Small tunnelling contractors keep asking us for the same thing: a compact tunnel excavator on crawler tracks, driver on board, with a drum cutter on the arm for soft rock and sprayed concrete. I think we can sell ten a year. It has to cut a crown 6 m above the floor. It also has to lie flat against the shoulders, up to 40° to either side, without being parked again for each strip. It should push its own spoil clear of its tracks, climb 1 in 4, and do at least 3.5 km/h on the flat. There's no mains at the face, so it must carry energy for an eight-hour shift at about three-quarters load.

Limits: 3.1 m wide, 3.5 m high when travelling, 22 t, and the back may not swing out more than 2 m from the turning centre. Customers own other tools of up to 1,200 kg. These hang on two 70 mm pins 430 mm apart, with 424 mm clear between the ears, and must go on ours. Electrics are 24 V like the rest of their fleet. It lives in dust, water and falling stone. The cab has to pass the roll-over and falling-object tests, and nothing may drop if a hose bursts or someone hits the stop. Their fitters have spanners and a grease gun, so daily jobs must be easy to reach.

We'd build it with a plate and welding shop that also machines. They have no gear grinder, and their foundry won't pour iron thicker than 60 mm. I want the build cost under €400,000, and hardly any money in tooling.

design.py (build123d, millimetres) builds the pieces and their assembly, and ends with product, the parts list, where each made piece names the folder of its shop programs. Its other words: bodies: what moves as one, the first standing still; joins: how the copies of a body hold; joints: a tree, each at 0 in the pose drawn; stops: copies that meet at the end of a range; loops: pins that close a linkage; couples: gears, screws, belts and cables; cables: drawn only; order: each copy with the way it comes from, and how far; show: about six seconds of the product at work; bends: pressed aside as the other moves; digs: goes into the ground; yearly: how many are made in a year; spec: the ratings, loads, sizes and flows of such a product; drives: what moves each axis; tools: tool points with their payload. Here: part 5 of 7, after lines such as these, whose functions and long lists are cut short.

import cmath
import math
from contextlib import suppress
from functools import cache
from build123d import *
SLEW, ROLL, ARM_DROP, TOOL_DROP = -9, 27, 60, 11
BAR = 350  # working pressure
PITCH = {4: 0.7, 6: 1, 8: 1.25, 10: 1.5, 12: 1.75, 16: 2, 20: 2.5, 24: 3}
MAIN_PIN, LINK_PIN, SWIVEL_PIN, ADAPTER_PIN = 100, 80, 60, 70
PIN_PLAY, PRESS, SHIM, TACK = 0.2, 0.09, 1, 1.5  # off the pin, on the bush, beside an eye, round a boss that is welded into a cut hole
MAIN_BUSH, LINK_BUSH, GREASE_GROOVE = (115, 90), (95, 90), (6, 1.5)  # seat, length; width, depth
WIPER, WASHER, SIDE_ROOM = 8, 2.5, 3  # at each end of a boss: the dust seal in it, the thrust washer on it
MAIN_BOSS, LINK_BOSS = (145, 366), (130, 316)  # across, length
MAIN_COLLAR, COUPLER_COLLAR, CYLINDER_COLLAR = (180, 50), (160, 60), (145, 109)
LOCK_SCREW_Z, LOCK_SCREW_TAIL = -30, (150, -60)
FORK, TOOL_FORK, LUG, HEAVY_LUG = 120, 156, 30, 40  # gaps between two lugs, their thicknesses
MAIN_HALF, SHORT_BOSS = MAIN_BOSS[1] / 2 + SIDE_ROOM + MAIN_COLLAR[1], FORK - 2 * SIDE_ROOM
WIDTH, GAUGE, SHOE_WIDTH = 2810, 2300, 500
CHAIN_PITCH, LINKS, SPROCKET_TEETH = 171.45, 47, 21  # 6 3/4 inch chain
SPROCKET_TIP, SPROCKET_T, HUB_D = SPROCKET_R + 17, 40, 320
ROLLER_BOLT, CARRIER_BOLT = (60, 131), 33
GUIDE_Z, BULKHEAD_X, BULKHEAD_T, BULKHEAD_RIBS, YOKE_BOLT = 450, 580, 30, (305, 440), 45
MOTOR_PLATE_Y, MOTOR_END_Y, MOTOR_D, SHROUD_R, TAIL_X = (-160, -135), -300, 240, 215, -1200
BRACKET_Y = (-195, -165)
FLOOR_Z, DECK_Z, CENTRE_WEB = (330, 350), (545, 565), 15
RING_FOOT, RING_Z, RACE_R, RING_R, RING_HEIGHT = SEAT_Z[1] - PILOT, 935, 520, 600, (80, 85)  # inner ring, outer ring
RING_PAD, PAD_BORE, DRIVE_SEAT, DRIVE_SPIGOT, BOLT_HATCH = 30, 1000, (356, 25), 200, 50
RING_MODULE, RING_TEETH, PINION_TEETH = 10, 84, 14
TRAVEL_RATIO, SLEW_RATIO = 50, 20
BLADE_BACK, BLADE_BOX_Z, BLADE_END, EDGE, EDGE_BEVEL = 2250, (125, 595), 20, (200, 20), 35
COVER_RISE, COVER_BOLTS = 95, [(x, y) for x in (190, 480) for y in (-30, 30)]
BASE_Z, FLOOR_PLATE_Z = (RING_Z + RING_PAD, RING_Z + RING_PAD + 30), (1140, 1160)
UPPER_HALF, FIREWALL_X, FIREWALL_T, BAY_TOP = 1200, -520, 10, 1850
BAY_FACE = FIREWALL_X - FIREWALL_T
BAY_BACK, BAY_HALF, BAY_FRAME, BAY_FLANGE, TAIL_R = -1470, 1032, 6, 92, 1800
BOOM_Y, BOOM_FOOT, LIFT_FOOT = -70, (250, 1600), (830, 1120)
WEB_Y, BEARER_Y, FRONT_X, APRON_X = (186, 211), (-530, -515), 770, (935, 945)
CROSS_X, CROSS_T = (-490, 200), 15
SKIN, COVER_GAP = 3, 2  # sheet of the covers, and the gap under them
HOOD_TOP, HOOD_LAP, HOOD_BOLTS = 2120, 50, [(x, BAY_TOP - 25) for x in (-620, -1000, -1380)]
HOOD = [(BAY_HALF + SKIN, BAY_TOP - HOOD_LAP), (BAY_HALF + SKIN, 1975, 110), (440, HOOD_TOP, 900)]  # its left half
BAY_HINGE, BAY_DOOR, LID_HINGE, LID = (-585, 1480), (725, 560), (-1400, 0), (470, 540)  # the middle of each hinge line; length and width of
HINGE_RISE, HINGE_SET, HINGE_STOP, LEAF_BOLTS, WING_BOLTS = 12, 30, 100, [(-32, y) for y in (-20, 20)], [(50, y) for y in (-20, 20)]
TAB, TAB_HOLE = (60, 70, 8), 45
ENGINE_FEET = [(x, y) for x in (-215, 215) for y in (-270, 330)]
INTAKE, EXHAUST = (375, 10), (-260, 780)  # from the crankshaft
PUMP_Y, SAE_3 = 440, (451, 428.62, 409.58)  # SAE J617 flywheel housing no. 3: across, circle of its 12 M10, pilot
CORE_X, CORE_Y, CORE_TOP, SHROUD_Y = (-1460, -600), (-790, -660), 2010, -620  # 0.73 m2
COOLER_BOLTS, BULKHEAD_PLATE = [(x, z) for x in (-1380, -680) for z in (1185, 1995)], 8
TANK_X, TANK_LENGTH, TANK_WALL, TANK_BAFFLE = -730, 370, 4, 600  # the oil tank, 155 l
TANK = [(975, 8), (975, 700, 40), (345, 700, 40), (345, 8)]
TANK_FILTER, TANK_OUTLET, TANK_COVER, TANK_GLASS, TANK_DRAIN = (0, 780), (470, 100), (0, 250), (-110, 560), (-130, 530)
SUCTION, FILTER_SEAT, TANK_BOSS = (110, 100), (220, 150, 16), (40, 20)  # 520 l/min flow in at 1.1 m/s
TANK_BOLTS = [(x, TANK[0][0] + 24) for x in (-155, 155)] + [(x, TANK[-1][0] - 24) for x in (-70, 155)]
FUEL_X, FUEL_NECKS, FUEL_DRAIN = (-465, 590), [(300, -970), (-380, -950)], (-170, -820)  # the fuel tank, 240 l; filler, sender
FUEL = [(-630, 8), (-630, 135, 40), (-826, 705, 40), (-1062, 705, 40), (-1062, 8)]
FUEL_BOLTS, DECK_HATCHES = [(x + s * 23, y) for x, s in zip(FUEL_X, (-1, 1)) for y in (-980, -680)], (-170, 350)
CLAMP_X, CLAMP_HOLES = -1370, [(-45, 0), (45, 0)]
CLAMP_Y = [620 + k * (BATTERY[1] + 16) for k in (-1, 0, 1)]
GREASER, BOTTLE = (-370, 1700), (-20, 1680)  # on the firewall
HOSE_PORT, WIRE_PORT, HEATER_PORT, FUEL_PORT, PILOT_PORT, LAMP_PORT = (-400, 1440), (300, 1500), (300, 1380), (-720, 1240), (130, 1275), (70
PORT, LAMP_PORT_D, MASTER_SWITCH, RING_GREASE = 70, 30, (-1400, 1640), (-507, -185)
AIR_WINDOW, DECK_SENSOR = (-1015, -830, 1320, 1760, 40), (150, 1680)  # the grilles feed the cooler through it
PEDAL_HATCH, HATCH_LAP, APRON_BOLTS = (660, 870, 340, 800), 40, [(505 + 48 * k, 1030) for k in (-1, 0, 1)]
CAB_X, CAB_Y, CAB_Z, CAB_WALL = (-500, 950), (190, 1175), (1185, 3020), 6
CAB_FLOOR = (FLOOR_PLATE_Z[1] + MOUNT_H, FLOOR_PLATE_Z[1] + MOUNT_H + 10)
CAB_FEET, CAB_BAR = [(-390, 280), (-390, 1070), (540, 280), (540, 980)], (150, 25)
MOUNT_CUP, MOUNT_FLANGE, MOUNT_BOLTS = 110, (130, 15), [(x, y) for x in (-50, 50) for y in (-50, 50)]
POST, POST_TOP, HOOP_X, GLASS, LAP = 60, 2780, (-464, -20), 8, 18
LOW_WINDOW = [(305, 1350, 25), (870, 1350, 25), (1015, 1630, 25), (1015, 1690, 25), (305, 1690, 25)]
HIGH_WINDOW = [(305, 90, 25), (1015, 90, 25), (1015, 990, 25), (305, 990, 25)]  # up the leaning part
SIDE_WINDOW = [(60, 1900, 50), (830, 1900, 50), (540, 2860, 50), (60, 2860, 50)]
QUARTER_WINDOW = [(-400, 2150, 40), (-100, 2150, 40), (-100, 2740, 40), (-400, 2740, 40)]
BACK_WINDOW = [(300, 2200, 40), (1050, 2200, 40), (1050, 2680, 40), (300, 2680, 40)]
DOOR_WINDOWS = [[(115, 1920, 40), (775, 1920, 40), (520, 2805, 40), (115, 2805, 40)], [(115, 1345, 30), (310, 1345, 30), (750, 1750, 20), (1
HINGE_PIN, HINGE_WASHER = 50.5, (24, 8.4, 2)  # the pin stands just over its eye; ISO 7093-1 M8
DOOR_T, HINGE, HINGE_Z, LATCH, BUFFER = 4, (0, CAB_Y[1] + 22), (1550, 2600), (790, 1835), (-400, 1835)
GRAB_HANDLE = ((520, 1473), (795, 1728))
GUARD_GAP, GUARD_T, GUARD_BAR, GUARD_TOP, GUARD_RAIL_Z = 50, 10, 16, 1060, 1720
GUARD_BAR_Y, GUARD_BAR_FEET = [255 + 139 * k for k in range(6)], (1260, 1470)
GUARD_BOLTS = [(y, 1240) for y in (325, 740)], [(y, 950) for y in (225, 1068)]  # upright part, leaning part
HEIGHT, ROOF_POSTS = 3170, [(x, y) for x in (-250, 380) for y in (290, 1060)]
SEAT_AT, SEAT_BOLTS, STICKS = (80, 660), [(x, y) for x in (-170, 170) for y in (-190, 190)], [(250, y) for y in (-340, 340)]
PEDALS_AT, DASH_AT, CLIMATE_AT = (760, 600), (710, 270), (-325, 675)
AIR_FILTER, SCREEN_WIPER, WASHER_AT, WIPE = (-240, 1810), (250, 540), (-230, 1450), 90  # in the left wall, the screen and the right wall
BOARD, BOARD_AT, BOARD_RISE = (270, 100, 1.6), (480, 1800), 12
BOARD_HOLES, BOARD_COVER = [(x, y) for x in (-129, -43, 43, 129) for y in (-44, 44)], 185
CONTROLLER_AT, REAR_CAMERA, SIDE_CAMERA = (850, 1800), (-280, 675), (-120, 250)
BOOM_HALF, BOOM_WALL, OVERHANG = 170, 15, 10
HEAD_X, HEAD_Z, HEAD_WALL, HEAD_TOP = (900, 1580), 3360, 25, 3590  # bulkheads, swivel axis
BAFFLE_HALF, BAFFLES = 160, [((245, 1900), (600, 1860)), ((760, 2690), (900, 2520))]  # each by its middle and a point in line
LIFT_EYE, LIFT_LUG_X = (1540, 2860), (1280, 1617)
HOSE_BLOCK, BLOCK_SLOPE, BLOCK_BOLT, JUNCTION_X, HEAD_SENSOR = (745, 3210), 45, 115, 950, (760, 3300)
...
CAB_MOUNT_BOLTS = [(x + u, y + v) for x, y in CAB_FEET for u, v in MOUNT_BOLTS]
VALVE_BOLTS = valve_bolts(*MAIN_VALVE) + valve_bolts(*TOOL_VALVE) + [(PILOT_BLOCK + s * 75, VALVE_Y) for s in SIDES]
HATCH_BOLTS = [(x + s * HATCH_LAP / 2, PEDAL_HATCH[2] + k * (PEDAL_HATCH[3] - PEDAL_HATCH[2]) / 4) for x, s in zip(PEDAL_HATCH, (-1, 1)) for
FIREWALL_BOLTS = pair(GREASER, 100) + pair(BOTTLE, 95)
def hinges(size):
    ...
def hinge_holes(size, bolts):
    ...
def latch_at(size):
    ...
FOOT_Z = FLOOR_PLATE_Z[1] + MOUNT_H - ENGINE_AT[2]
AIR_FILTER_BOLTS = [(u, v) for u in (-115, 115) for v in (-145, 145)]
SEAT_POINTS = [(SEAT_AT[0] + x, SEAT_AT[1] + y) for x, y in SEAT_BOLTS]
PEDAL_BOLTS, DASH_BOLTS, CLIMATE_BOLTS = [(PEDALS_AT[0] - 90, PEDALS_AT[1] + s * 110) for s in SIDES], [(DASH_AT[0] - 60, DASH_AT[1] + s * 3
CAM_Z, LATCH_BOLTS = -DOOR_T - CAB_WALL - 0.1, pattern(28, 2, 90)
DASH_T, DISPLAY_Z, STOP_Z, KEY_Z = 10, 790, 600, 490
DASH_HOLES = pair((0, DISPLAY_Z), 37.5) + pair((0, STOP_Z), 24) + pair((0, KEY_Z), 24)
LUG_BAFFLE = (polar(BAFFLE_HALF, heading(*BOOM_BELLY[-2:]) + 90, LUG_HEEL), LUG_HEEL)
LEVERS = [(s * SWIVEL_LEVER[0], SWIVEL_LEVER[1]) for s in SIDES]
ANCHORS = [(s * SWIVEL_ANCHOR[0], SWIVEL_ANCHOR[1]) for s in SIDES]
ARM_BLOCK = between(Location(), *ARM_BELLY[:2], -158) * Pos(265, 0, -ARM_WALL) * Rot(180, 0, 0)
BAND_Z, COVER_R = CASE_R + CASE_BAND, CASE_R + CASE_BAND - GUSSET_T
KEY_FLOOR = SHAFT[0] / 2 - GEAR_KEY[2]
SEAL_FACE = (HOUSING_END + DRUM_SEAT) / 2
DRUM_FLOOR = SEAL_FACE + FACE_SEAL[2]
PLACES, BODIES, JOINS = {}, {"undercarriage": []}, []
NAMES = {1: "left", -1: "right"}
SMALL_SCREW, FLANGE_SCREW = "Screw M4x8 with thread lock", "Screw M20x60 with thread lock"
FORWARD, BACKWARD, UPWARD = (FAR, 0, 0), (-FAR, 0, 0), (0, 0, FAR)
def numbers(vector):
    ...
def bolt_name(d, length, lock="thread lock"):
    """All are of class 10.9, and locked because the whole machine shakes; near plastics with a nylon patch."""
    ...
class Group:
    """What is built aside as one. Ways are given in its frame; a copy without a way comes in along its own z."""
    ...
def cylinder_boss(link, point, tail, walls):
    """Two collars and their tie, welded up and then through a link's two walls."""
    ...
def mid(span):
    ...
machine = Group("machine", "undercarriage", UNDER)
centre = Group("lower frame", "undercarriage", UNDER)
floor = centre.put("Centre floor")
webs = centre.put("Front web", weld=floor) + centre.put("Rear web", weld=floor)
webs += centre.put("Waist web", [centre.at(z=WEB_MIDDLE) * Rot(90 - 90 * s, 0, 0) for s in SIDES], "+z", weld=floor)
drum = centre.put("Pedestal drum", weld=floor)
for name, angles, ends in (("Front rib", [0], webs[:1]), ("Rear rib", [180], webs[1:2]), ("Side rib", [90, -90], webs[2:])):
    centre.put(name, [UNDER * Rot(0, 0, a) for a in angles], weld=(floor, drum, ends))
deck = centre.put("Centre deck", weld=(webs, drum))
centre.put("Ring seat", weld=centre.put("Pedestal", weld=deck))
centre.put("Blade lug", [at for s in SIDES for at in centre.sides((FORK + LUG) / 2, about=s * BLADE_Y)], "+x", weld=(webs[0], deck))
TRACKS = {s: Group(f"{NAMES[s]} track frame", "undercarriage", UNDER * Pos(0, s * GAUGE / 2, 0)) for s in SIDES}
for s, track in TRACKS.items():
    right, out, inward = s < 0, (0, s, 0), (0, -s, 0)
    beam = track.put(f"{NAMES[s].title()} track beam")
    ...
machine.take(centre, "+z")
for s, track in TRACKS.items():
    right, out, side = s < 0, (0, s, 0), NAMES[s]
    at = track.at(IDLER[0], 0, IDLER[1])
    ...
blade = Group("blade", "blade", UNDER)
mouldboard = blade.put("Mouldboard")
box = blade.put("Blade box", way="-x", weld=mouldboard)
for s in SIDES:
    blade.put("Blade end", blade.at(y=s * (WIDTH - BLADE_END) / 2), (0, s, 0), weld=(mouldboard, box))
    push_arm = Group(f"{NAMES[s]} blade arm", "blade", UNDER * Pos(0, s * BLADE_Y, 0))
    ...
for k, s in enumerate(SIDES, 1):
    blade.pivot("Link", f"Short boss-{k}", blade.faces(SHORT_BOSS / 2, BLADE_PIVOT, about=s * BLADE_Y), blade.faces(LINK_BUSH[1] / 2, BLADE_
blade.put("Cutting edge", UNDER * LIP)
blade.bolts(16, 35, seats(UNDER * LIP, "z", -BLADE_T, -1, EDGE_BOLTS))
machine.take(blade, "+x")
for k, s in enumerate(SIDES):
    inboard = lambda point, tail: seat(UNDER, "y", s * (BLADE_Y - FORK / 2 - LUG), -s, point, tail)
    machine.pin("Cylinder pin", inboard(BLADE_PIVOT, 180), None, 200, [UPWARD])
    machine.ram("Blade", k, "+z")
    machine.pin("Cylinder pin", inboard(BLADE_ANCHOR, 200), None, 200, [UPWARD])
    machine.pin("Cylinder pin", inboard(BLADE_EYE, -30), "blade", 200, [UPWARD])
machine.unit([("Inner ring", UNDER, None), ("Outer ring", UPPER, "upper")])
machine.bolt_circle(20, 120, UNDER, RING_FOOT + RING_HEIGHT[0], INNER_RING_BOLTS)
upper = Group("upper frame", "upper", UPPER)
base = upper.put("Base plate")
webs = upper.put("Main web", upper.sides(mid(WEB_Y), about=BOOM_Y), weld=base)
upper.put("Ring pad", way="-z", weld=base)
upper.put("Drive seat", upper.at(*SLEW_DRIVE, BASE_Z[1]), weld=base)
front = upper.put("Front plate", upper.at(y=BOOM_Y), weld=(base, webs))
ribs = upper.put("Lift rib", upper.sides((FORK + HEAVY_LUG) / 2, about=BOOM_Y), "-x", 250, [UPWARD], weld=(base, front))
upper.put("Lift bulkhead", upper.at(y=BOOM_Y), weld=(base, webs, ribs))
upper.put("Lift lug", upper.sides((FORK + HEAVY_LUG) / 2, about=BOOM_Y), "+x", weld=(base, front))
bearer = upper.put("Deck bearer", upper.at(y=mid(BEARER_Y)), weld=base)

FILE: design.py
upper.put("Front panel", upper.at(FRONT_X - CROSS_T / 2), weld=(base, bearer, webs[1]))
left = upper.put("Left cross member", [upper.at(x, BOOM_Y + WEB_Y[1]) for x in CROSS_X], weld=(base, webs[0]))
right = upper.put("Right cross member", [upper.at(x, BEARER_Y[0], turn=True) for x in CROSS_X], weld=(base, bearer))
skirts = [upper.put(name, weld=base)[0] for name in ("Left skirt", "Tail skirt", "Right skirt")]
apron = upper.put("Apron", way="+x", weld=base)
JOINS += [[skirts[1], other, "weld"] for other in skirts[::2]]
tail_deck = upper.put("Tail deck", weld=(skirts[1], webs, bearer))
right_deck = upper.put("Right deck", weld=(skirts[2], bearer, right, tail_deck))
upper.put("Left deck", weld=(skirts[0], apron, left, webs[0], tail_deck))
firewall = upper.put("Firewall", weld=(tail_deck, webs))
upper.put("Outer tab", [UPPER * at for at in HOUSING_TABS[:2]], "+z", weld=right_deck)
upper.put("Inner tab", [UPPER * at for at in HOUSING_TABS[2:]], "+z", weld=right_deck)
for name in ("Left bay frame", "Right bay frame", "Cooler bulkhead"):
    upper.put(name, weld=(tail_deck, firewall))
upper.put("Frame collar", upper.faces(MAIN_HALF, BOOM_FOOT, 90, BOOM_Y), weld=webs)
upper.put("Hatch plug", upper.at(*BOLT_HATCH_AT, BASE_Z[1]), press=base)
upper.put("Firewall grommet", seats(UPPER, "x", BAY_FACE, 1, (WIRE_PORT, HEATER_PORT, FUEL_PORT)), "-x", 100, [UPWARD])
upper.put("Edge trim", seat(UPPER, "x", BAY_FACE, 1, HOSE_PORT), "-x", 100, [UPWARD])
upper.put("Tilt sensor", seat(UPPER, "x", BAY_FACE, -1, DECK_SENSOR), None, 100, [UPWARD])
upper.put("Deck grommet", upper.at(*LAMP_PORT, FLOOR_PLATE_Z[1]), press=right_deck)
MASTER_SEAT = seat(UPPER, "y", BAY_HALF - BAY_FRAME, 1, MASTER_SWITCH)
upper.put("Master switch", MASTER_SEAT, "-y", 100, [UPWARD])
upper.bolt_circle(6, 16, MASTER_SEAT, BAY_FRAME, pattern(28, 2, 90))
upper.put("Skirt lamp", [UPPER * at for at in SKIRT_LAMPS])
upper.put("Belly cover", way="-z")
upper.bolts(10, 25, seats(UPPER, "z", BASE_Z[0] - 5, -1, HATCH_BOLTS))
upper.bolts(8, 12, seats(UPPER, "x", APRON_X[1], 1, APRON_BOLTS))
machine.take(upper, "+z")

house = Group("machine", "upper", UPPER)
house.steps = machine.steps
machine.bolts(20, 120, seats(UPPER, "z", RING_Z - RING_HEIGHT[1], -1, OUTER_RING_BOLTS), "upper", lambda at: [FORWARD if at.X > 0 else BACKWARD])
for s, at in zip(SIDES, BARRELS["Blade"]):
    machine.put("Cylinder cover", at, None, 10, [pointing(UNDER.inverse() * at, "+x") * 450, UPWARD], f"{NAMES[s]} blade barrel")
    machine.bolt_circle(12, 25, at, COVER_RISE + 8, COVER_BOLTS, f"{NAMES[s]} blade barrel")
house.unit([("Union body", UNDER, "undercarriage"), ("Union spindle", UPPER, None)])
machine.bolts(12, 40, seats(UNDER, "z", DECK_Z[0], -1, UNION_BOLTS))
house.bolt_circle(12, 40, UPPER, BASE_Z[1] + 15, UNION_ARM_BOLTS)
SLEW_AT = house.at(*SLEW_DRIVE, BASE_Z[1] + DRIVE_SEAT[1])
house.unit([("Slew motor", SLEW_AT, None), ("Slew rotor", SLEW_AT, "slew rotor"), ("Slew pinion", SLEW_AT, "slew pinion")])
house.bolt_circle(16, 45, SLEW_AT, 25, SLEW_DRIVE_BOLTS)
for name in ("Main valve", "Tool valve", "Pilot block"):
    house.put(name)
house.bolt_circle(12, 45, UPPER, BASE_Z[1] + 20, VALVE_BOLTS)

house.put("Counterweight")
house.bolts(20, 55, seats(UPPER, "z", FLOOR_PLATE_Z[0], -1, WEIGHT_BOLTS))
SERVICE_DOORS = {}  # name: place, size, its panel, a hinge's two halves, its latch's two


def hang_door(host, name, piece, place, size):
    """A service door with its torque hinges and its latch; the latch's cam goes on from inside."""
    leaf = Group(name, name, place)
    panel, latch = leaf.put(piece), place * Pos(*latch_at(size), DOOR_T)
    hinge_halves = [leaf.unit([("Friction leaf", place * at, "upper"), ("Friction wing", place * at, None)]) for at in hinges(size)]
    leaf.bolts(6, 12, seats(place, "z", 0, -1, hinge_holes(size, WING_BOLTS)))
    latch_halves = leaf.unit([("Latch body", latch, None), ("Latch handle", latch, f"{name} latch")])
    leaf.put(SMALL_SCREW, [latch * Pos(*point, 4) for point in LATCH_BOLTS])
    host.take(leaf, pointing(UPPER.inverse() * place, "+z"))
    host.bolts(6, 12, seats(place, "z", -BAY_FRAME, -1, hinge_holes(size, LEAF_BOLTS)))
    inward = pointing(UPPER.inverse() * place, "-z")
    host.put("Latch cam", latch, inward, 30, [(110, 0, 0), UPWARD] * (inward.Z > -0.5), f"{name} latch")
    host.bolts(6, 12, [seat(latch, "z", CAM_Z - 5, -1)], f"{name} latch")
    SERVICE_DOORS[name] = place, size, panel[0], hinge_halves[0], latch_halves


house.put("Cooler pack", None, "+y", 110, [UPWARD])
house.bolts(10, 25, seats(UPPER, "y", CORE_Y[0] - BULKHEAD_PLATE, -1, COOLER_BOLTS), then=[(0, -120, 0), UPWARD])
house.put("Rubber mount", [house.at(*point, FLOOR_PLATE_Z[1]) for point in MOUNT_POINTS])
for at in (house.at(*point, FLOOR_PLATE_Z[1]) for point in CAB_FEET):
    house.unit([(name, at, None) for name in ("Mount cup", "Mount rubber", "Mount core")])
house.bolt_circle(12, 35, UPPER, FLOOR_PLATE_Z[1] + MOUNT_FLANGE[1], CAB_MOUNT_BOLTS)
BATTERY_AT = [(CLAMP_X, mid(CLAMP_Y[k:]), FLOOR_PLATE_Z[1]) for k in (0, 1)]
clamps = house.put("Battery clamp", house.at(CLAMP_X, CLAMP_Y[0], FLOOR_PLATE_Z[1]))
house.bolt_circle(8, 30, house.at(CLAMP_X, CLAMP_Y[0], FLOOR_PLATE_Z[1]), 17, CLAMP_HOLES)
power = Group("power unit", "upper", ENGINE)
power.unit([(name, ENGINE, None) for name in ("Engine", "Air cleaner")])

power.put("Pump group", way="+y")
power.bolts(10, 35, seats(ENGINE, "y", PUMP_Y + 15, 1, PUMP_BOLTS), then=lambda at: [FORWARD if at.X > 0 else BACKWARD])
house.take(power, "+y", 50, [UPWARD])
house.bolt_circle(16, 45, ENGINE, FOOT_Z + 20, ENGINE_FEET, then=lambda at: [(0, FAR, 0) if at.Y > 0 else UPWARD])
THROUGH_BAY_DOOR = [(0, 0, 65), (120, 0, 0), (0, FAR, 0)]
for point, y in zip(BATTERY_AT, CLAMP_Y[1:]):
    at = house.at(CLAMP_X, y, FLOOR_PLATE_Z[1])
    battery = house.put("Battery", house.at(*point), "+y", BATTERY_AT[1][1] + 15 - point[1], THROUGH_BAY_DOOR, clamp=clamps)
    clamps = house.put("Battery clamp", at, "+y", 15, THROUGH_BAY_DOOR, clamp=battery)
    house.bolt_circle(8, 30, at, 17, CLAMP_HOLES, then=THROUGH_BAY_DOOR)
house.put("Grease pump", house.at(FIREWALL_X, *GREASER))
house.put("Extinguisher", house.at(FIREWALL_X, *BOTTLE))
house.bolts(10, 16, seats(UPPER, "x", FIREWALL_X + 6, 1, FIREWALL_BOLTS))

# ---------------------------------------------------------------- cab

cab = Group("cab", "upper", UPPER)
floor = cab.put("Cab floor")
for name in ("Rear cab bar", "Front cab bar"):
    cab.put(name, way="-z", weld=floor)
posts = cab.put("Cab post", [cab.at(x, y, CAB_FLOOR[1]) for x in HOOP_X for y in (CAB_IN[2] + POST / 2, CAB_IN[3] - POST / 2)], weld=floor)
cab.put("Cab rail", [seat(UPPER, "y", CAB_IN[2], 1, (x, POST_TOP + POST / 2)) for x in HOOP_X], "+z", weld=posts)
right_wall = cab.put("Cab right wall", way="-y", weld=(floor, posts[::2]))
left_wall = cab.put("Cab left wall", way="+y", weld=(floor, posts[1::2]))
back = cab.put("Cab back", way="-x", weld=(floor, left_wall, right_wall))
front = cab.put("Cab front", way="+x", weld=(floor, left_wall, right_wall))
roof = cab.put("Cab roof", weld=(back, front, left_wall, right_wall))
cab.put("Cab corner", way=(1, 1, -1), weld=(front, left_wall))
GUARD_SEATS = seats(UPPER, "x", CAB_X[1] + GUARD_GAP, 1, GUARD_BOLTS[0]) + seats(UPPER * SCREEN, "x", GUARD_GAP, 1, GUARD_BOLTS[1])
cab.put("Guard spacer", GUARD_SEATS, weld=front)
cab.put("Roof post", seats(UPPER, "z", HEIGHT - 20, 1, ROOF_POSTS), weld=roof)
cab.put("Hinge pin", [cab.at(*HINGE, z) for z in HINGE_Z], "+y", weld=left_wall)

THROUGH_SCREEN = lambda at: [(0, 0, 2250 - at.Z), FORWARD]  # the fittings go in before the glass
OFF_THE_WALL = [(150, 0, 0), (0, 33, 450), FORWARD]
CONTROLLER_SEAT, BOARD_SEAT = seats(UPPER, "x", CAB_IN[0], 1, (CONTROLLER_AT, BOARD_AT))
cab.put("Controller", CONTROLLER_SEAT, None, 20, OFF_THE_WALL)
cab.bolt_circle(6, 12, CONTROLLER_SEAT, 6, pair((0, 0), 115), then=OFF_THE_WALL)
cab.put("Board spacer", [BOARD_SEAT * Pos(*point) for point in BOARD_HOLES], None, 20, OFF_THE_WALL)
cab.put("Relay board", BOARD_SEAT * Pos(0, 0, BOARD_RISE), None, 20, OFF_THE_WALL)
cab.put(SMALL_SCREW, [BOARD_SEAT * Pos(*point, BOARD_RISE + BOARD[2]) for point in BOARD_HOLES], None, 20, OFF_THE_WALL)
cab.put("Board cover", BOARD_SEAT, None, 20, OFF_THE_WALL)
cab.bolt_circle(6, 8, BOARD_SEAT, 2, pair((0, 0), BOARD_COVER), then=OFF_THE_WALL)
cab.put("Cab grommet", seats(UPPER, "x", CAB_X[0], 1, (WIRE_PORT, HEATER_PORT)), "-x")
cab.put("Cab grommet", seat(UPPER, "y", CAB_Y[0], 1, PILOT_PORT), "-y")
cab.put("Climate unit", cab.at(*CLIMATE_AT, CAB_FLOOR[1]), None, 20, [(150, 0, 0), (0, 0, 1000), FORWARD])
cab.bolt_circle(10, 16, UPPER, CAB_FLOOR[1] + 6, CLIMATE_BOLTS, then=THROUGH_SCREEN)
AIR_FILTER_SEAT, WASHER_SEAT = seat(UPPER, "y", CAB_IN[3], -1, AIR_FILTER), cab.at(WASHER_AT[0], CAB_IN[2], WASHER_AT[1]) * Rot(0, 0, 90)
cab.put("Air filter", AIR_FILTER_SEAT, None, 400, THROUGH_SCREEN)
cab.bolts(6, 16, seats(AIR_FILTER_SEAT, "z", -CAB_WALL, -1, AIR_FILTER_BOLTS))
cab.put("Washer tank", WASHER_SEAT, "+y", 30, [(150, 300, 0), (0, 0, 800), FORWARD])
cab.bolts(10, 12, seats(WASHER_SEAT, "x", 6, 1, pair((0, 0), 80)), then=[(0, 150, 0), (150, 100, 0), (0, 0, 800), FORWARD])
SEAT_PLACE = cab.at(*SEAT_AT, CAB_FLOOR[1])
cab.unit([("Seat", SEAT_PLACE, None), *(("Joystick", SEAT_PLACE * Pos(*at, 640), None) for at in STICKS)], (310, 0, 305), 435, [(0, FAR, 0)])
cab.bolt_circle(10, 20, UPPER, CAB_FLOOR[1] + 10, SEAT_POINTS, then=[(480, 0, 0), (0, 0, 950), FORWARD])
cab.put("Pedals", cab.at(*PEDALS_AT, CAB_FLOOR[1]), None, 720, [FORWARD])
cab.bolt_circle(10, 20, UPPER, CAB_FLOOR[1] + 10, PEDAL_BOLTS, then=THROUGH_SCREEN)
dash = Group("dash", "upper", cab.at(*DASH_AT, CAB_FLOOR[1]))
dash.put("Dash post")
dash.put("Display", dash.at(-DASH_T, 0, DISPLAY_Z), "-x")
dash.put("Stop button", dash.at(-DASH_T, 0, STOP_Z), "-x")
dash.put("Key switch", dash.at(-DASH_T, 0, KEY_Z), "-x")
dash.put(bolt_name(6, 20, "locking patch"), seats(dash.frame, "x", 0, 1, DASH_HOLES))
cab.take(dash, "+z", 330, [(-150, 0, 0), (0, FAR, 0)])
cab.bolt_circle(10, 20, UPPER, CAB_FLOOR[1] + DASH_T, DASH_BOLTS, then=[(-60, 150, 0), (0, 0, 1000), FORWARD])
cab.put("Door holder", seat(UPPER, "y", CAB_Y[1], 1, BUFFER))
cab.put("Door seal", way="+y", glue=left_wall)
# The panes lie in a bead of elastic polyurethane, which is drawn with no thickness
pane_at = lambda axis, level, frame=UPPER: frame * across(axis, level).location
cab.put("Low screen", pane_at("x", CAB_X[1]), glue=front)
cab.put("High screen", pane_at("x", 0, UPPER * SCREEN), glue=front)
cab.put("Roof glass", way=(1, 0, 1), glue=roof)
WIPER_SEAT = seat(UPPER * SCREEN, "x", 0, 1, SCREEN_WIPER)
cab.put("Wiper motor", WIPER_SEAT, pointing(SCREEN, "-x"), 250, [(0, FAR, 0)])
cab.bolt_circle(6, 16, WIPER_SEAT, 0, pattern(55, 2, 90))
cab.put("Wiper arm", WIPER_SEAT * Rot(0, 0, WIPE / 2), body="wiper")
cab.put("Back glass", pane_at("x", CAB_X[0] - GLASS), "-x", glue=back)
cab.put("Side glass", pane_at("y", CAB_Y[0]), glue=right_wall)
cab.put("Quarter glass", pane_at("y", CAB_Y[0]), glue=right_wall)
cab.put("Quarter glass", pane_at("y", CAB_Y[1] + GLASS), "+y", glue=left_wall)
CAMERAS = [cab.at(*SIDE_CAMERA, CAB_Z[1]), cab.at(*REAR_CAMERA, CAB_Z[1]) * Rot(0, 0, -90)]
cab.put("Camera", CAMERAS)
for at in CAMERAS:
    cab.bolt_circle(6, 12, at, 6, pair((0, 0), 55))
guard = Group("front guard", "upper", UPPER)
guard_frame = guard.put("Front guard")
guard.put("Guard bar", [guard.at(y=y) for y in GUARD_BAR_Y[:-1]], "+x", weld=guard_frame)
guard.put("Short guard bar", guard.at(y=GUARD_BAR_Y[-1]), "+x", weld=guard_frame)
guard.put("Guard rail", guard.at(z=GUARD_RAIL_Z), "+x", weld=guard_frame)
cab.take(guard, "+x")
cab.bolts(16, 30, [at * Pos(0, 0, GUARD_T) for at in GUARD_SEATS])
cab.put("Roof guard")
cab.bolt_circle(16, 30, UPPER, HEIGHT - 10, ROOF_POSTS)
house.take(cab, "+z")
house.bolt_circle(20, 70, UPPER, CAB_FLOOR[1], CAB_FEET, then=lambda at: [(250 - at.X, 0, 60), (0, FAR, 0)])

door = Group("door", "door", UPPER)
panel = door.put("Door")
door.put("Hinge eye", [door.at(*HINGE, z) for z in HINGE_Z], "+y", weld=panel)
door.put("Grab handle", seat(UPPER, "y", CAB_Y[1] + DOOR_T, 1, middle(*GRAB_HANDLE), heading(*GRAB_HANDLE)), weld=panel)
LATCH_SEAT = seat(UPPER, "y", CAB_Y[1] + DOOR_T, 1, LATCH)
door_latch = door.unit([("Latch body", LATCH_SEAT, None), ("Latch handle", LATCH_SEAT, "latch")])
door.put(SMALL_SCREW, [LATCH_SEAT * Pos(*point, 4) for point in LATCH_BOLTS])
house.take(door, "+z", HINGE_PIN + 5, [(0, FAR, 0)])
PIN_TOPS = [house.at(*HINGE, z + HINGE_PIN) for z in HINGE_Z]
house.put("Hinge washer", PIN_TOPS, None, 10)
house.bolts(8, 20, [top * Pos(0, 0, HINGE_WASHER[2]) for top in PIN_TOPS])
THROUGH_DOOR = [(-450, 0, 400), (0, FAR, 0)]
house.put("Latch cam", LATCH_SEAT, "-y", 30, THROUGH_DOOR, "latch")
house.bolts(6, 12, [seat(LATCH_SEAT, "z", CAM_Z - 5, -1)], "latch", [(0, -40, 0), *THROUGH_DOOR])
for name in ("High door glass", "Low door glass"):
    house.put(name, pane_at("y", CAB_Y[1] + DOOR_T + GLASS), "+y", body="door", glue=panel)

# ---------------------------------------------------------------- boom and console

boom = Group("boom", "boom", BOOM)
right_side = boom.put("Boom side", boom.at(y=BOOM_WALL / 2 - BOOM_HALF))
baffles = boom.put("Boom baffle", [between(BOOM, a, b) for a, b in (*BAFFLES, LUG_BAFFLE)], "+y", weld=right_side)
sides = boom.put("Boom side", boom.at(y=BOOM_HALF - BOOM_WALL / 2), "+y", weld=baffles) + right_side
foot_boss = boom.put("Main boss", boom.faces(0, BOOM_FOOT)[0], weld=sides)
belly = boom.put("Boom belly", way=(1, 0, -1), weld=(sides, baffles[2]))
back = boom.put("Boom back", way="-x", weld=(sides, belly))
rear = boom.put("Rear bulkhead", boom.at(HEAD_X[0]), weld=(sides, back))
nose = boom.put("Nose plate", boom.at(HEAD_X[1] - HEAD_WALL), weld=(sides, belly))
BOSS_MOUTHS = [seat(BOOM, "x", REAR_BOSS_X, -1, (0, HEAD_Z)), seat(HEAD, "x", SHOULDER - THRUST - 0.5, 1)]
trunnion_bosses = boom.put("Trunnion boss", BOSS_MOUTHS, weld=rear + nose)
cap = boom.put("Head cap", weld=(sides, rear, nose))
boom.put("Head end", way="-x", weld=cap)
boom.put("Swivel yoke", HEAD * Pos(-YOKE, 0, 0), "+x", weld=(trunnion_bosses[1], nose))
boom.put("Swivel yoke", HEAD * Pos(SWIVEL_EYE, 0, 0), "+x", weld=trunnion_bosses[1])
boom.put("Lift eye lug", boom.sides((FORK + HEAVY_LUG) / 2), "-z", weld=(belly, nose))
boom.put("Hose guard", way="-y", weld=cap)
boom.put("Wrap holder", way="-y", weld=right_side)
boom.pivot("Main", foot_boss, boom.faces(MAIN_BOSS[1] / 2, BOOM_FOOT))
boom.put("Trunnion seal", BOSS_MOUTHS, press=boom.put("Trunnion bush", BOSS_MOUTHS, press=trunnion_bosses))
boom.put("Hose block", BOOM * BOOM_BLOCK, (1, 0, -1))
boom.bolt_circle(12, 30, BOOM * BOOM_BLOCK, 15, pair((0, 0), BLOCK_BOLT), then=lambda at: [FORWARD if at.X > HOSE_BLOCK[0] else BACKWARD])
boom.put("Tilt sensor", boom.faces(BOOM_HALF + BOOM_WALL, HEAD_SENSOR)[0])
boom.put("Junction box", boom.at(JUNCTION_X, 0, HEAD_TOP))
boom.bolt_circle(8, 20, BOOM, HEAD_TOP + 5, pair((JUNCTION_X, 0), 72))

console = Group("console", "console", CONSOLE)
back = console.put("Console back")
console.put("Trunnion", seat(CONSOLE, "x", 0, 1), "-x", weld=back)
console.put("Grease nipple", [seat(CONSOLE, "x", x, way, (TRUNNION_NIPPLE, 0)) for x, way, _ in TRUNNION_GREASE])
foot = console.put("Console foot", way="-z", weld=back)
console.put("Anchor plate", [console.at(x) for x in (-YOKE, SWIVEL_EYE)], "+y", weld=foot)
rib = console.put("Console rib", console.at(z=CONSOLE_RIB_Z), "+x", weld=back)
cheeks = console.put("Console cheek", console.sides(mid(CHEEK_Y)), "+x", weld=(back, rib))
console.put("Console top", weld=(back, cheeks))
nose_boss = console.put("Main boss", console.faces(0, ARM_PIVOT)[0], weld=cheeks)
cylinder_boss(console, ARM_ANCHOR, LOCK_SCREW_TAIL[0], cheeks)
console.put("Tilt sensor", console.faces(CHEEK_Y[1], SENSOR_AT)[1])
console.pivot("Main", nose_boss, console.faces(MAIN_BOSS[1] / 2, ARM_PIVOT))
boom.take(console, "+x")
RETAINER_SEAT = seat(CONSOLE, "x", TRUNNION_END - 30, -1)
boom.put("Trunnion retainer", RETAINER_SEAT, body="console")
boom.bolt_circle(20, 65, RETAINER_SEAT, 0, RETAINER_BOLTS, "console")
for k, s in enumerate(SIDES):
    boom.ram("Swivel", k, pointing(Rot(ROLL, 0, 0), (0, s, 0.1)))
    boom.pin("Swivel pin", seat(HEAD, "x", -YOKE, -1, LEVERS[k], 90), None, 225, [(0, s * FAR, 0)], "Swivel keeper")
    boom.pin("Swivel pin", seat(CONSOLE, "x", -YOKE, -1, ANCHORS[k], 90 + s * 90), "console", 225, [(0, FAR, -FAR)])
house.ram("Lift", 0, "+z")
house.pin("Lift pin", seat(BOOM, "y", -FORK / 2 - HEAVY_LUG, -1, LIFT_FOOT, 290), None, 210, [FORWARD])
house.take(boom, "+z")
house.pin("Main pin", seat(BOOM, "y", -MAIN_HALF, -1, BOOM_FOOT, 90))
house.pin("Lift pin", seat(BOOM, "y", -FORK / 2 - HEAVY_LUG, -1, LIFT_EYE, 130), "boom")

# ---------------------------------------------------------------- arm, linkage and coupler

arm = Group("arm", "arm", ARM)
belly = arm.put("Arm belly")
sides = arm.put("Arm left side", weld=belly) + arm.put("Arm right side", weld=belly)
for name in ("Rear arm baffle", "Front arm baffle"):
    arm.put(name, weld=(belly, sides))
throat = arm.put("Arm throat", weld=sides)
top = arm.put("Arm top", weld=(sides, throat))
arm.put("Main collar", arm.faces(MAIN_HALF, (0, 0)), weld=sides)
cylinder_boss(arm, ARM_EYE, LOCK_SCREW_TAIL[1], sides)
ARM_BOSSES = (ROCKER_PIVOT, (ARM_LENGTH, 0))
bosses = arm.put("Link boss", [arm.faces(0, point)[0] for point in ARM_BOSSES], weld=(*sides,))
arm.put("Tool lug", arm.sides((TOOL_FORK + LUG) / 2), "-z", weld=belly)
arm.put("Nose guard", weld=sides)
for s, side in zip(SIDES, sides):
    guard = arm.put(f"{NAMES[s].title()} wing", ARM * WING, (0, s, 0), weld=side)
    arm.put("Wing end", ARM * WING * Pos(6, 0, 0) * Rot(0, 0, 90 - 90 * s), (0, s, 0), weld=(guard, side))
    arm.put("Lamp hood", arm.at(mid(LAMP_X), turn=s < 0), (0, s, 0), weld=side)
arm.pivot("Link", bosses, [at for point in ARM_BOSSES for at in arm.faces(LINK_BOSS[1] / 2, point)])
arm.put("Tilt sensor", arm.faces(ARM_FLARE[1][1], ARM_SENSOR)[0])
arm.put("Arm hose block", ARM * ARM_BLOCK)
arm.bolt_circle(12, 30, ARM * ARM_BLOCK, 15, pair((0, 0), BLOCK_BOLT))
LAMP_SEATS = arm.faces(LAMP_Y - 6, (mid(LAMP_X), mid(LAMP_Z)))
arm.put("Work lamp", LAMP_SEATS, "-x", 170, lambda at: [(0, math.copysign(FAR, at.Y), 0)])
arm.bolts(10, 20, [at * Pos(0, 0, 6) for at in LAMP_SEATS])

link = Group("push link", "push link", LINK)
web = link.put("Link web")
plates = [link.put("Link plate", link.at(y=s * mid(LINK_PLATE_Y)), (0, s, 0), weld=web)[0] for s in SIDES]
EYE_BOSS_Y = TOOL_EYE_WIDTH / 2 + SIDE_ROOM + SHORT_BOSS / 2
bosses = link.put("Short boss", link.faces(EYE_BOSS_Y, (0, 0)), weld=plates) + link.put("Link boss", link.faces(0, (PUSH_LINK, 0))[0], weld=plates)
for s, short, at in zip(SIDES, bosses, link.faces(EYE_BOSS_Y + LINK_BUSH[1] / 2, (0, 0))):
    link.pivot("Link", short, link.faces(SHORT_BOSS / 2, (0, 0), about=s * EYE_BOSS_Y), [at])
link.pivot("Link", bosses[2], link.faces(LINK_BOSS[1] / 2, (PUSH_LINK, 0)))

coupler = Group("coupler", "tool", TOOL)
web = coupler.put("Coupler web")
plates = [coupler.put("Coupler plate", coupler.at(y=s * (COUPLER_Y + COUPLER_T / 2)), (0, s, 0), weld=web)[0] for s in SIDES]
COUPLER_HALF, COUPLER_PINS = COUPLER_Y + COUPLER_COLLAR[1], [((0, 0), 0), (COUPLER_EAR, 150)]
for point, tail in COUPLER_PINS:
    coupler.put("Coupler collar", coupler.faces(COUPLER_HALF, point, tail), weld=plates)
coupler.put("Coupler pad", coupler.faces(COUPLER_Y + COUPLER_T, COUPLER_PAD), weld=plates)
coupler.put("Tilt sensor", seat(TOOL, "x", COUPLER_WEB[0], -1, TOOL_SENSOR))

arm.ram("Tool", 0, "-z")
arm.pin("Tool pin", seat(ARM, "y", -TOOL_FORK / 2 - LUG, -1, TOOL_ANCHOR, 50))
arm.take(link, "+x")
for s in SIDES:
    arm.put("Rocker", ROCKERS * Pos(0, s * (COUPLER_Y + LUG / 2), 0), (0, s, 0), body="rockers")
for x, tail in ((0, 0), (ROCKER, 180)):
    arm.pin("Rocker pin", seat(ROCKERS, "y", -COUPLER_Y - LUG, -1, (x, 0), tail), "rockers")
arm.take(coupler, "+x")
for point, tail in COUPLER_PINS:
    arm.pin("Coupler pin", seat(TOOL, "y", -COUPLER_HALF, -1, point, tail), "tool")

front = Group("machine", "arm", ARM)
front.steps = machine.steps
front.take(arm, "+x")
front.pin("Main pin", seat(ARM, "y", -MAIN_HALF, -1))
for k, s in enumerate(SIDES):
    front.ram("Arm", k, "-z", 260, [(0, s * FAR, 0)])
for body, frame, point, tail in (("console", CONSOLE, ARM_ANCHOR, LOCK_SCREW_TAIL[0]), ("arm", ARM, ARM_EYE, LOCK_SCREW_TAIL[1])):
    front.pin("Arm cylinder pin", seat(frame, "y", -PIN_HALF, -1, point), body, keeper="Pin cap")
    collars = [seat(frame, "y", s * CYLINDER_SEAT, s, point, tail) for s in SIDES]
    front.bolts(16, 40, [seat(at, "x", (LINK_PIN - PIN_PLAY) / 2 + 40, 1, (0, LOCK_SCREW_Z)) for at in collars], body, lambda at: [(0, 0, -50)] * (body == "arm") + [(0, math.copysign(FAR, at.Y), 0)])

# ---------------------------------------------------------------- cutter
# The gears run in oil. The faced flanges and the idler's pin are bedded in sealant, which is not drawn

adapter = Group("adapter", "tool", TOOL)
plate_copy = adapter.put("Adapter plate")
ears = adapter.put("Adapter ear", adapter.sides(EAR_Y + EAR_T / 2), "-x", weld=plate_copy)
for point in (HOOK_PIN, LOCK_PIN):
    adapter.put("Adapter ring", adapter.faces(EAR_Y + EAR_T, point), weld=(adapter.put("Adapter pin", adapter.faces(0, point)[0], weld=ears), ears))

cutter = Group("cutter", "tool", TOOL)
top = cutter.put("Case top")
sides = [cutter.put(f"Case {NAMES[s]} side", cutter.at(y=s * mid(CASE_Y)), "+x", weld=top)[0] for s in SIDES]
CASE_BACK = TOOL * Rot(180, 0, 0) * Pos(0, 0, CASE_R)
bands = cutter.put("Case band", cutter.at(z=CASE_R), weld=(top, sides)) + cutter.put("Case back", CASE_BACK, weld=(top, sides))
nose = cutter.put("Case nose", way="+x", weld=(sides, bands))
for angle in WEAR_BEADS:
    cutter.put("Wear bead", DRUMS * Rot(0, angle, 0) * Pos(CASE_R + NOSE_T, 0, 0), "+x", weld=nose)
for s, band in zip(SIDES, bands):
    at = cutter.at(z=s * (COVER_R + GUSSET_T / 2))
    cutter.put("Cover gusset", at, (0, 0, s), weld=(top, band))
    cutter.put("Gusset", at * Rot(180, 0, 0), (0, 0, s), weld=(top, band))
cutter.put("Lifting lug", cutter.at(z=BAND_Z), weld=bands[0])
cutter.put("Lug guard", cutter.sides(CASE_Y[1] - 12, z=BAND_Z), weld=bands[0])
neck = cutter.put("Neck", way="-x", weld=top)
ribs = cutter.put("Neck rib", [TOOL * Rot(45 + 90 * k, 0, 0) for k in range(4)], "-x", weld=(neck, top))
cutter.put("Neck flange", way="-x", weld=(neck, ribs))
GEAR_SEATS = seats(TOOL, "y", 0, 1, [(x, 0) for x in (CUTTER_MOTOR_X, IDLER_GEAR_X, DRUM_X)])
MOTOR_SEAT, PINION_SEAT = GEAR_SEATS[0] * Pos(0, 0, CASE_FACE), seat(GEAR_SEATS[0], "z", PINION_FLOOR, -1)
THROUGH_WINDOW = [(0, 0, -FAR)]
drum_gear = cutter.put("Drum gear", GEAR_SEATS[2], "-x", DRUM_X - mid(WINDOW_X), THROUGH_WINDOW, "drums")
idler = Group("idler gear", "idler gear", GEAR_SEATS[1])
wheel = idler.put("Idler gear")
for at in cutter.faces(GEAR_HUB / 2 - BEARING[1], (IDLER_GEAR_X, 0)):
    JOINS.append([idler.unit([("Outer race", at, None), ("Inner race", at, "tool")])[0], wheel[0], "press"])
    idler.put("Idler shim", at * Pos(0, 0, BEARING[1]), body="tool")
cutter.take(idler, "-x", IDLER_GEAR_X - mid(WINDOW_X), THROUGH_WINDOW)
cutter.pin("Idler gear pin", seat(TOOL, "y", -CASE_Y[1], -1, (IDLER_GEAR_X, 0), 180))
motor = Group("cutter drive", "cutter rotor", GEAR_SEATS[0])
motor.unit([("Cutter motor", MOTOR_SEAT, "tool"), ("Cutter rotor", MOTOR_SEAT, None)])
motor.put("Pinion", way="-z")
motor.put("Pinion plate", PINION_SEAT)
motor.bolt_circle(16, 35, PINION_SEAT, 10, [(0, 0)])
cutter.take(motor, "+y")
cutter.bolt_circle(12, 40, MOTOR_SEAT, 20, CUTTER_MOTOR_BOLTS)
spindle = Group("drum shaft", "drums", GEAR_SEATS[2])
shaft = spindle.put("Drum shaft")
JOINS.append([shaft[0], drum_gear[0], "press"])
spindle.put("Gear key", spindle.at(KEY_FLOOR), "+x", press=shaft)
cutter.take(spindle, "+y")
for s, at in zip(SIDES, cutter.faces(0, (DRUM_X, 0))):
    housing = cutter.put("Bearing housing", at)
    cutter.bolt_circle(12, 40, at, 93, HOUSING_BOLTS)
    races = cutter.unit([("Outer race", at * Pos(0, 0, BEARING_Y), None), ("Inner race", at * Pos(0, 0, BEARING_Y), "drums")])
    JOINS += [[races[0], housing[0], "press"], [races[1], shaft[0], "press"]]
    cutter.put("Seal sleeve", at * Pos(0, 0, BEARING_Y + BEARING[1]), body="drums")
    cutter.put("Drum seal", at * Pos(0, 0, SEAL_FACE) * Rot(180, 0, 0), (0, s, 0), press=housing)
cutter.put("Lid gasket", CASE_BACK * Pos(0, 0, CASE_BAND))
cutter.put("Case lid", CASE_BACK * Pos(0, 0, CASE_BAND + GASKET[1]))
cutter.bolt_circle(10, 35, CASE_BACK, CASE_BAND + GASKET[1] + LID_T, LID_BOLTS)
cutter.put("Filler plug", cutter.at(FILLER_X, 0, BAND_Z))
cutter.put("Oil plug", seats(TOOL, "y", -CASE_Y[1], -1, PLUGS))
for s, at in zip(SIDES, cutter.faces(0, (DRUM_X, 0))):
    drum = Group(f"{NAMES[s]} drum", "drums", at)
    body = drum.put("Drum")
    holders = [DRUMS * Rot(0, DRUM_TURN + first + 360 * (k + (s > 0) / 2) / count, 0) * Pos(0, s * min(y, DRUM_Y[1]), 0) * Rot(-s * lean, 0, 0) * Pos(0, 0, DRUM_R) * Rot(0, ATTACK, 0) for y, lean, count, first in PICK_ROWS for k in range(count)]
    # A pick turns in its spring sleeve, and only the sleeve is tight in the holder
    drum.put("Pick", [holder * Pos(0, 0, HOLDER[1]) for holder in holders], travel=150, press=drum.put("Pick holder", holders, travel=200, weld=body))
    drum.put("Drum seal", drum.at(z=SEAL_FACE), "-z", press=body)
    drum.put("Drum O-ring", drum.at(z=DRUM_FLOOR + O_RING[1] / 2), "-z", press=body)
    cutter.take(drum, (0, s, 0))
    cutter.put("Drum plate", at * Pos(0, 0, SHAFT_HALF + 1), body="drums")
    cutter.bolt_circle(16, 40, at, SHAFT_HALF + 16, [(0, 0)], "drums")
cover = Group("motor cover", "tool", TOOL)
cover.put("Motor cover end", way="+y", weld=cover.put("Motor cover"))
cutter.take(cover, "+y")
for s in SIDES:
    cutter.bolts(10, 30, seats(TOOL, "z", s * BAND_Z, s, [(x, y) for y, x in MOTOR_COVER_BOLTS]))
adapter.take(cutter, "+x")
adapter.put(FLANGE_SCREW, seats(TOOL, "x", ADAPTER_X[1] + FLANGE_T, 1, FLANGE_BOLTS), None, 65, lambda at: [(0, math.copysign(FAR, at.Y), 0) if abs(at.Y) > 200 else (0, 0, math.copysign(FAR, at.Z))])

tool = Group("machine", "tool", TOOL)
tool.steps = machine.steps
tool.take(adapter, "-z", 120, [FORWARD], turn={"at": numbers((TOOL * Pos(HOOK_PIN[0], 0, HOOK_PIN[1])).position), "axis": numbers(pointing(TOOL, "+y")), "angle": 15})
tool.put("Coupler lock")
tool.bolts(20, 55, seats(TOOL, "x", COUPLER_WEB[0], -1, LOCK_BOLTS), then=[UPWARD])

# ---------------------------------------------------------------- tanks and covers go on last

tank = Group("oil tank", "upper", house.at(TANK_X, 0, FLOOR_PLATE_Z[1]))
floor = tank.put("Tank floor")
baffle = tank.put("Tank baffle", tank.at(y=TANK_BAFFLE), weld=floor)
ends = [tank.put(name, tank.at(s * (TANK_LENGTH - TANK_WALL) / 2), weld=(floor, baffle))[0] for s, name in zip(SIDES, ("Tank end", "Tank outlet end"))]
shell = tank.put("Tank shell", weld=(floor, ends))

tank.put("Tank spigot", seat(tank.frame, "x", -TANK_LENGTH / 2, -1, TANK_OUTLET), weld=ends[1])
FILTER_AT, DRAIN_AT, GLASS_AT = tank.at(*TANK_FILTER, TANK[1][1]), seat(tank.frame, "z", 0, -1, TANK_DRAIN), seat(tank.frame, "y", TANK[0][0], 1, TANK_GLASS)
COVER_AT = seat(tank.frame, "y", TANK[0][0], 1, TANK_COVER)
tank.put("Filter seat", [FILTER_AT, COVER_AT], weld=shell)
tank.put("Tank boss", [DRAIN_AT, GLASS_AT], weld=floor + shell)
tank.put("Oil plug", DRAIN_AT * Pos(0, 0, TANK_BOSS[1]))
tank.put("Sight glass", GLASS_AT * Pos(0, 0, TANK_BOSS[1]))
for name, at in (("Return filter", FILTER_AT), ("Cleaning cover", COVER_AT)):
    tank.put(name, at * Pos(0, 0, FILTER_SEAT[2]))
    tank.bolt_circle(10, 25, at, FILTER_SEAT[2] + 12, FILTER_BOLTS)
house.take(tank, "+z")
house.bolt_circle(12, 25, tank.frame, TANK[0][1], TANK_BOLTS)

tank = Group("fuel tank", "upper", house.at(z=FLOOR_PLATE_Z[1]))
floor = tank.put("Fuel floor")
shell = tank.put("Fuel shell", weld=(floor, tank.put("Fuel baffle", tank.at(mid(FUEL_X)), weld=floor)))
tank.put("Fuel end", [tank.at(x + s * TANK_WALL / 2) for x, s in zip(FUEL_X, SIDES)], "+z", weld=(floor, shell))
NECKS, DRAIN_AT = [tank.at(*point, FUEL[2][1]) for point in FUEL_NECKS], seat(tank.frame, "z", 0, -1, FUEL_DRAIN)
tank.put("Tank neck", NECKS, weld=shell)
tank.put("Tank boss", DRAIN_AT, weld=floor)
tank.put("Oil plug", DRAIN_AT * Pos(0, 0, TANK_BOSS[1]))
tank.put("Filler cap", NECKS[0])
tank.put("Fuel sender", NECKS[1])
house.take(tank, "+z")
house.bolt_circle(12, 25, tank.frame, FUEL[0][1], FUEL_BOLTS)

housing = Group("right housing", "upper", UPPER)
shell = housing.put("Right housing")
top = housing.put("Housing top", weld=shell)
housing.put("Housing nose", way=(1, 0, 1), weld=(shell, top))
housing.put("Grille", UPPER * HOUSING_WALLS[0], "+y", 100, weld=housing.put("Grille frame", UPPER * HOUSING_WALLS[0], weld=shell))
house.take(housing, "+z")
house.bolts(10, 12, [UPPER * at * Pos(0, TAB_HOLE, SKIN) for at in HOUSING_TABS])

for s, at in zip(SIDES, BAY_DOORS):
    hang_door(house, f"{NAMES[s]} bay door", "Bay door", UPPER * at, BAY_DOOR)
hood = Group("hood", "upper", UPPER)
shell = hood.put("Engine hood")
ends = hood.put("Hood end", [hood.at(BAY_BACK), hood.at(BAY_FACE - 1 - SKIN)], "-z", weld=shell)
hood.put("Tail cover", way="-x", weld=ends[0])
hood.put("Lid frame", UPPER * HOOD_LID, weld=shell)
hang_door(hood, "hood lid", "Hood lid", UPPER * HOOD_LID, LID)
house.take(hood, "+z")
house.bolts(8, 12, [at for s in SIDES for at in seats(UPPER, "y", s * HOOD[0][0], s, HOOD_BOLTS)])
house.put("Pre-cleaner", ENGINE * Pos(*INTAKE, 690), clamp="Air cleaner-1")


# ================================================================ parts list

S355, WEAR, ALLOY, BRONZE = "structural steel S355", "wear steel 450 HB", "alloy steel 42CrMo4", "phosphor bronze"
WHITE, BLACK, GREY, BLUE = "#eceae4 paint", "#1a1c20 paint", "#5b6268 paint", "#2437a8 paint"


def made(material, finish, *names, **more):
    return {name: {"folder": name.lower().replace(" ", "_"), "material": material, "finish": finish, **more} for name in names}


def bought(name, finish, grams, material="steel", **more):
    return {"bought": name, "finish": finish, "material": material, "grams": grams, **more}


def threads(d, axis, level, way, depth, points, male=False, pitch=None):
    """Threads that start on a face across an axis, which looks along way."""
    ends = [(seat(Location(), axis, level, way, point).position, seat(Location(), axis, level - way * depth, way, point).position) for point in points]
    return [{"male": male, "d": d, "pitch": pitch or PITCH[d], "from": numbers(a), "to": numbers(b)} for a, b in ends]


TRACK_GROUP = f"track group, chain of {LINKS} links, pitch {CHAIN_PITCH}, with triple-grouser shoes {SHOE_WIDTH}"
IDLER_UNIT = "idler with yoke, grease tensioner and recoil spring, preloaded to 120 kN"
TRAVEL_DRIVE = f"travel drive: piston motor 65-93 cm3, opened by its own working pressure from 150 bar, disc brake and planetary gearbox {TRAVEL_RATIO}:1, 26 kNm"
ROTARY_UNION = f"rotary union, 7 ways, {BAR} bar, with two-channel angle sensor, CAN, 24 V"
SLEW_UNIT = f"slew drive: piston motor, disc brake and planetary gearbox {SLEW_RATIO}:1, pinion m{RING_MODULE} z{PINION_TEETH}"
SLEW_RING = f"four-point ball slewing bearing {2 * RING_R}, sealed, internal gear m{RING_MODULE} z{RING_TEETH}"
DIESEL = "diesel engine 4.4 l, 140 kW, stage V, with air cleaner, lagged particle filter, shielded tailpipe, fan 700, refrigerant compressor, 24 V starter and alternator"
PUMPS = f"pump group: two axial piston pumps 130 cm3, {BAR} bar, and a pilot gear pump, with SAE 3 flange, flexible coupling and suction pipe"
SEAT_UNIT = "suspension seat with consoles, two CAN joysticks with thumb roller and button, switch panel and safety lever"
CUTTER_MOTOR = f"radial piston motor 1600 cm3, {BAR} bar, 100 kW, splined shaft, with crossover relief valves"
LATCH_UNIT = "quarter-turn cam latch with L handle and spring detent"
TORQUE_HINGE = f"torque hinge 15 N m, stainless, with a stop at {HINGE_STOP} degrees"
CAB_MOUNT = "captive cab mount for roll-over loads, 150 kN: steel core M20 with rebound disc, in a flanged steel cup"
WIPER_UNIT = "screen wiper 24 V 2 A, with worm gear motor, park switch, washer jet, arm and blade 420"
VALVE = f"spools, 260 l/min, {BAR} bar, with relief valves, proportional solenoids 24 V 0.6 A and their CAN driver"
ROLLER_BEARING = "spherical roller bearing 22218, 90 x 160 x 40"
PANES = {"Low screen": LOW_WINDOW, "High screen": HIGH_WINDOW, "Back glass": BACK_WINDOW, "Side glass": SIDE_WINDOW, "Quarter glass": QUARTER_WINDOW, "High door glass": DOOR_WINDOWS[0], "Low door glass": DOOR_WINDOWS[1]}

PIECES = {
    **made(S355, WHITE, "Centre floor", "Front web", "Rear web", "Waist web", "Pedestal drum", "Front rib", "Rear rib", "Side rib", "Centre deck", "Pedestal", "Ring seat", "Blade lug", "Carrier bracket"),
    **made(S355, WHITE, "Left track beam", "Right track beam", "Hand hole cover", "Spring bulkhead", "Bulkhead rib", "Sole bar", "Beam end", "Motor plate", "Motor shroud", "Motor lid", "Idler cheek", "Idler guide", "Idler scraper", "Roller guard", "Guard rib", "Step", "Lashing eye"),
    **made(S355, WHITE, "Mouldboard", "Blade box", "Blade end", "Blade arm flange", "Blade arm side", "Blade rod lug", "Cylinder cover", "Short boss"),
    **made(WEAR, WHITE, "Sprocket"),
    **made(S355, BLACK, "Deflector", "Deflector leaf", "Deflector foot", "Base plate", "Ring pad", "Drive seat", "Main web", "Front plate", "Lift rib", "Lift bulkhead", "Lift lug", "Deck bearer", "Front panel", "Left cross member", "Right cross member", "Apron", "Belly cover"),
    **made(S355, BLACK, "Left skirt", "Tail skirt", "Right skirt", "Tail deck", "Right deck", "Left deck", "Firewall", "Outer tab", "Inner tab", "Cooler bulkhead"),
    **made(S355, WHITE, "Left bay frame", "Right bay frame", "Bay door", "Engine hood", "Hood end", "Tail cover", "Lid frame", "Hood lid", "Right housing", "Housing top", "Grille frame"),
    **made("steel DC01", WHITE, "Housing nose"),
    **made(S355, BLACK, "Frame collar", folder="main_collar"),
    **made(S355, BLACK, "Tank floor", "Tank shell", "Tank end", "Tank outlet end", "Tank baffle", "Tank spigot", "Tank boss", "Filter seat", "Fuel floor", "Fuel shell", "Fuel end", "Fuel baffle", "Tank neck"),
    **made("cast steel", WHITE, "Counterweight"),
    **made(S355, BLACK, "Grille", "Cab floor", "Rear cab bar", "Front cab bar", "Cab post", "Cab rail", "Cab right wall", "Cab left wall", "Cab back", "Cab front", "Cab roof", "Cab corner", "Door", "Dash post", "Board cover"),
    **made(S355, BLACK, "Guard spacer", "Roof post", "Front guard", "Guard bar", "Short guard bar", "Guard rail", "Roof guard"),
    **made(S355, WHITE, "Boom side", "Boom baffle", "Boom belly", "Boom back", "Main boss", "Rear bulkhead", "Nose plate", "Trunnion boss", "Head cap", "Head end", "Swivel yoke", "Lift eye lug", "Hose guard", "Wrap holder"),
    **made(S355, WHITE, "Console back", "Console foot", "Anchor plate", "Console rib", "Console cheek", "Console top", "Cylinder collar", "Collar tie", "Trunnion retainer"),
    **made(S355, WHITE, "Arm belly", "Arm throat", "Arm left side", "Arm right side", "Rear arm baffle", "Front arm baffle", "Arm top", "Main collar", "Link boss", "Tool lug", "Left wing", "Right wing", "Wing end", "Lamp hood"),
    **made(S355, WHITE, "Rocker", "Link web", "Link plate", "Motor cover", "Motor cover end"),
    **made(S355, BLACK, "Nose guard", "Coupler web", "Coupler plate", "Coupler collar", "Coupler pad"),
    **made(S355, GREY, "Adapter plate", "Adapter ear", "Adapter ring", "Neck flange", "Neck", "Neck rib", "Case top", "Case left side", "Case right side", "Bearing housing"),
    **made(S355, GREY, "Case band", "Case back", "Case lid", "Case nose", "Gusset", "Cover gusset", "Lifting lug", "Lug guard"),
    **made(WEAR, GREY, "Wear bead"),
    **made(ALLOY, GREY, "Adapter pin"),
    **made(S355, "steel", "Pinion plate"),
    **made(S355, BLUE, "Drum", "Drum plate"),
    **made(S355, "zinc steel", "Pin keeper", "Swivel keeper", "Pin cap"),
    **made(ALLOY, "steel", "Main pin", "Lift pin", "Tool pin", "Arm cylinder pin", "Cylinder pin", "Rocker pin", "Coupler pin", "Swivel pin", "Idler gear pin", "Trunnion", "Drum shaft", "Seal sleeve"),
    **made(BRONZE, "bronze", "Main bush", "Link bush", "Trunnion bush"),
    **made("case-hardening steel 16MnCr5", "steel", "Pinion", "Idler gear", "Drum gear"),
    **made("rubber NBR", "black rubber", "Lid gasket"),
    **made("FR4", "green", "Relay board"),
    "Track": bought(TRACK_GROUP, WHITE, 820000),
    "Cutting edge": bought(f"bolt-on cutting edge {EDGE[0]} x {EDGE[1]}, single bevel, boron steel 450 HB", WHITE, 80000, threads=threads(16, "z", 0, -1, EDGE[1], EDGE_BOLTS)),
    "Roller shaft": bought("track roller, oil filled, with face seals", WHITE, 10000),
    "Roller shell": bought("track roller, oil filled, with face seals", WHITE, 18000),
    "Carrier shaft": bought("carrier roller, oil filled, with face seal", WHITE, 4000, threads=threads(12, "y", BRACKET_Y[1], -1, 20, pair((0, 0), CARRIER_BOLT))),
    "Carrier shell": bought("carrier roller, oil filled, with face seal", WHITE, 13000),
    "Recoil unit": bought(IDLER_UNIT, WHITE, 40000, threads=threads(16, "x", SPRING_SEAT, -1, 35, pair((0, 0), YOKE_BOLT))),
    "Idler yoke": bought(IDLER_UNIT, WHITE, 45000),
    "Idler wheel": bought(IDLER_UNIT, WHITE, 85000),
    "Travel motor": bought(TRAVEL_DRIVE, WHITE, 105000, threads=threads(16, "y", MOTOR_PLATE_Y[1], -1, 27, MOTOR_BOLTS) + threads(10, "y", MOTOR_END_Y, -1, 20, MOTOR_LID_BOLTS)),
    "Travel rotor": bought(TRAVEL_DRIVE, "steel", 12000),
    "Travel hub": bought(TRAVEL_DRIVE, WHITE, 75000, threads=threads(16, "y", -SPROCKET_T / 2, 1, 30, SPROCKET_BOLTS)),
    "Inner ring": bought(SLEW_RING, BLACK, 165000),
    "Outer ring": bought(SLEW_RING, BLACK, 150000),
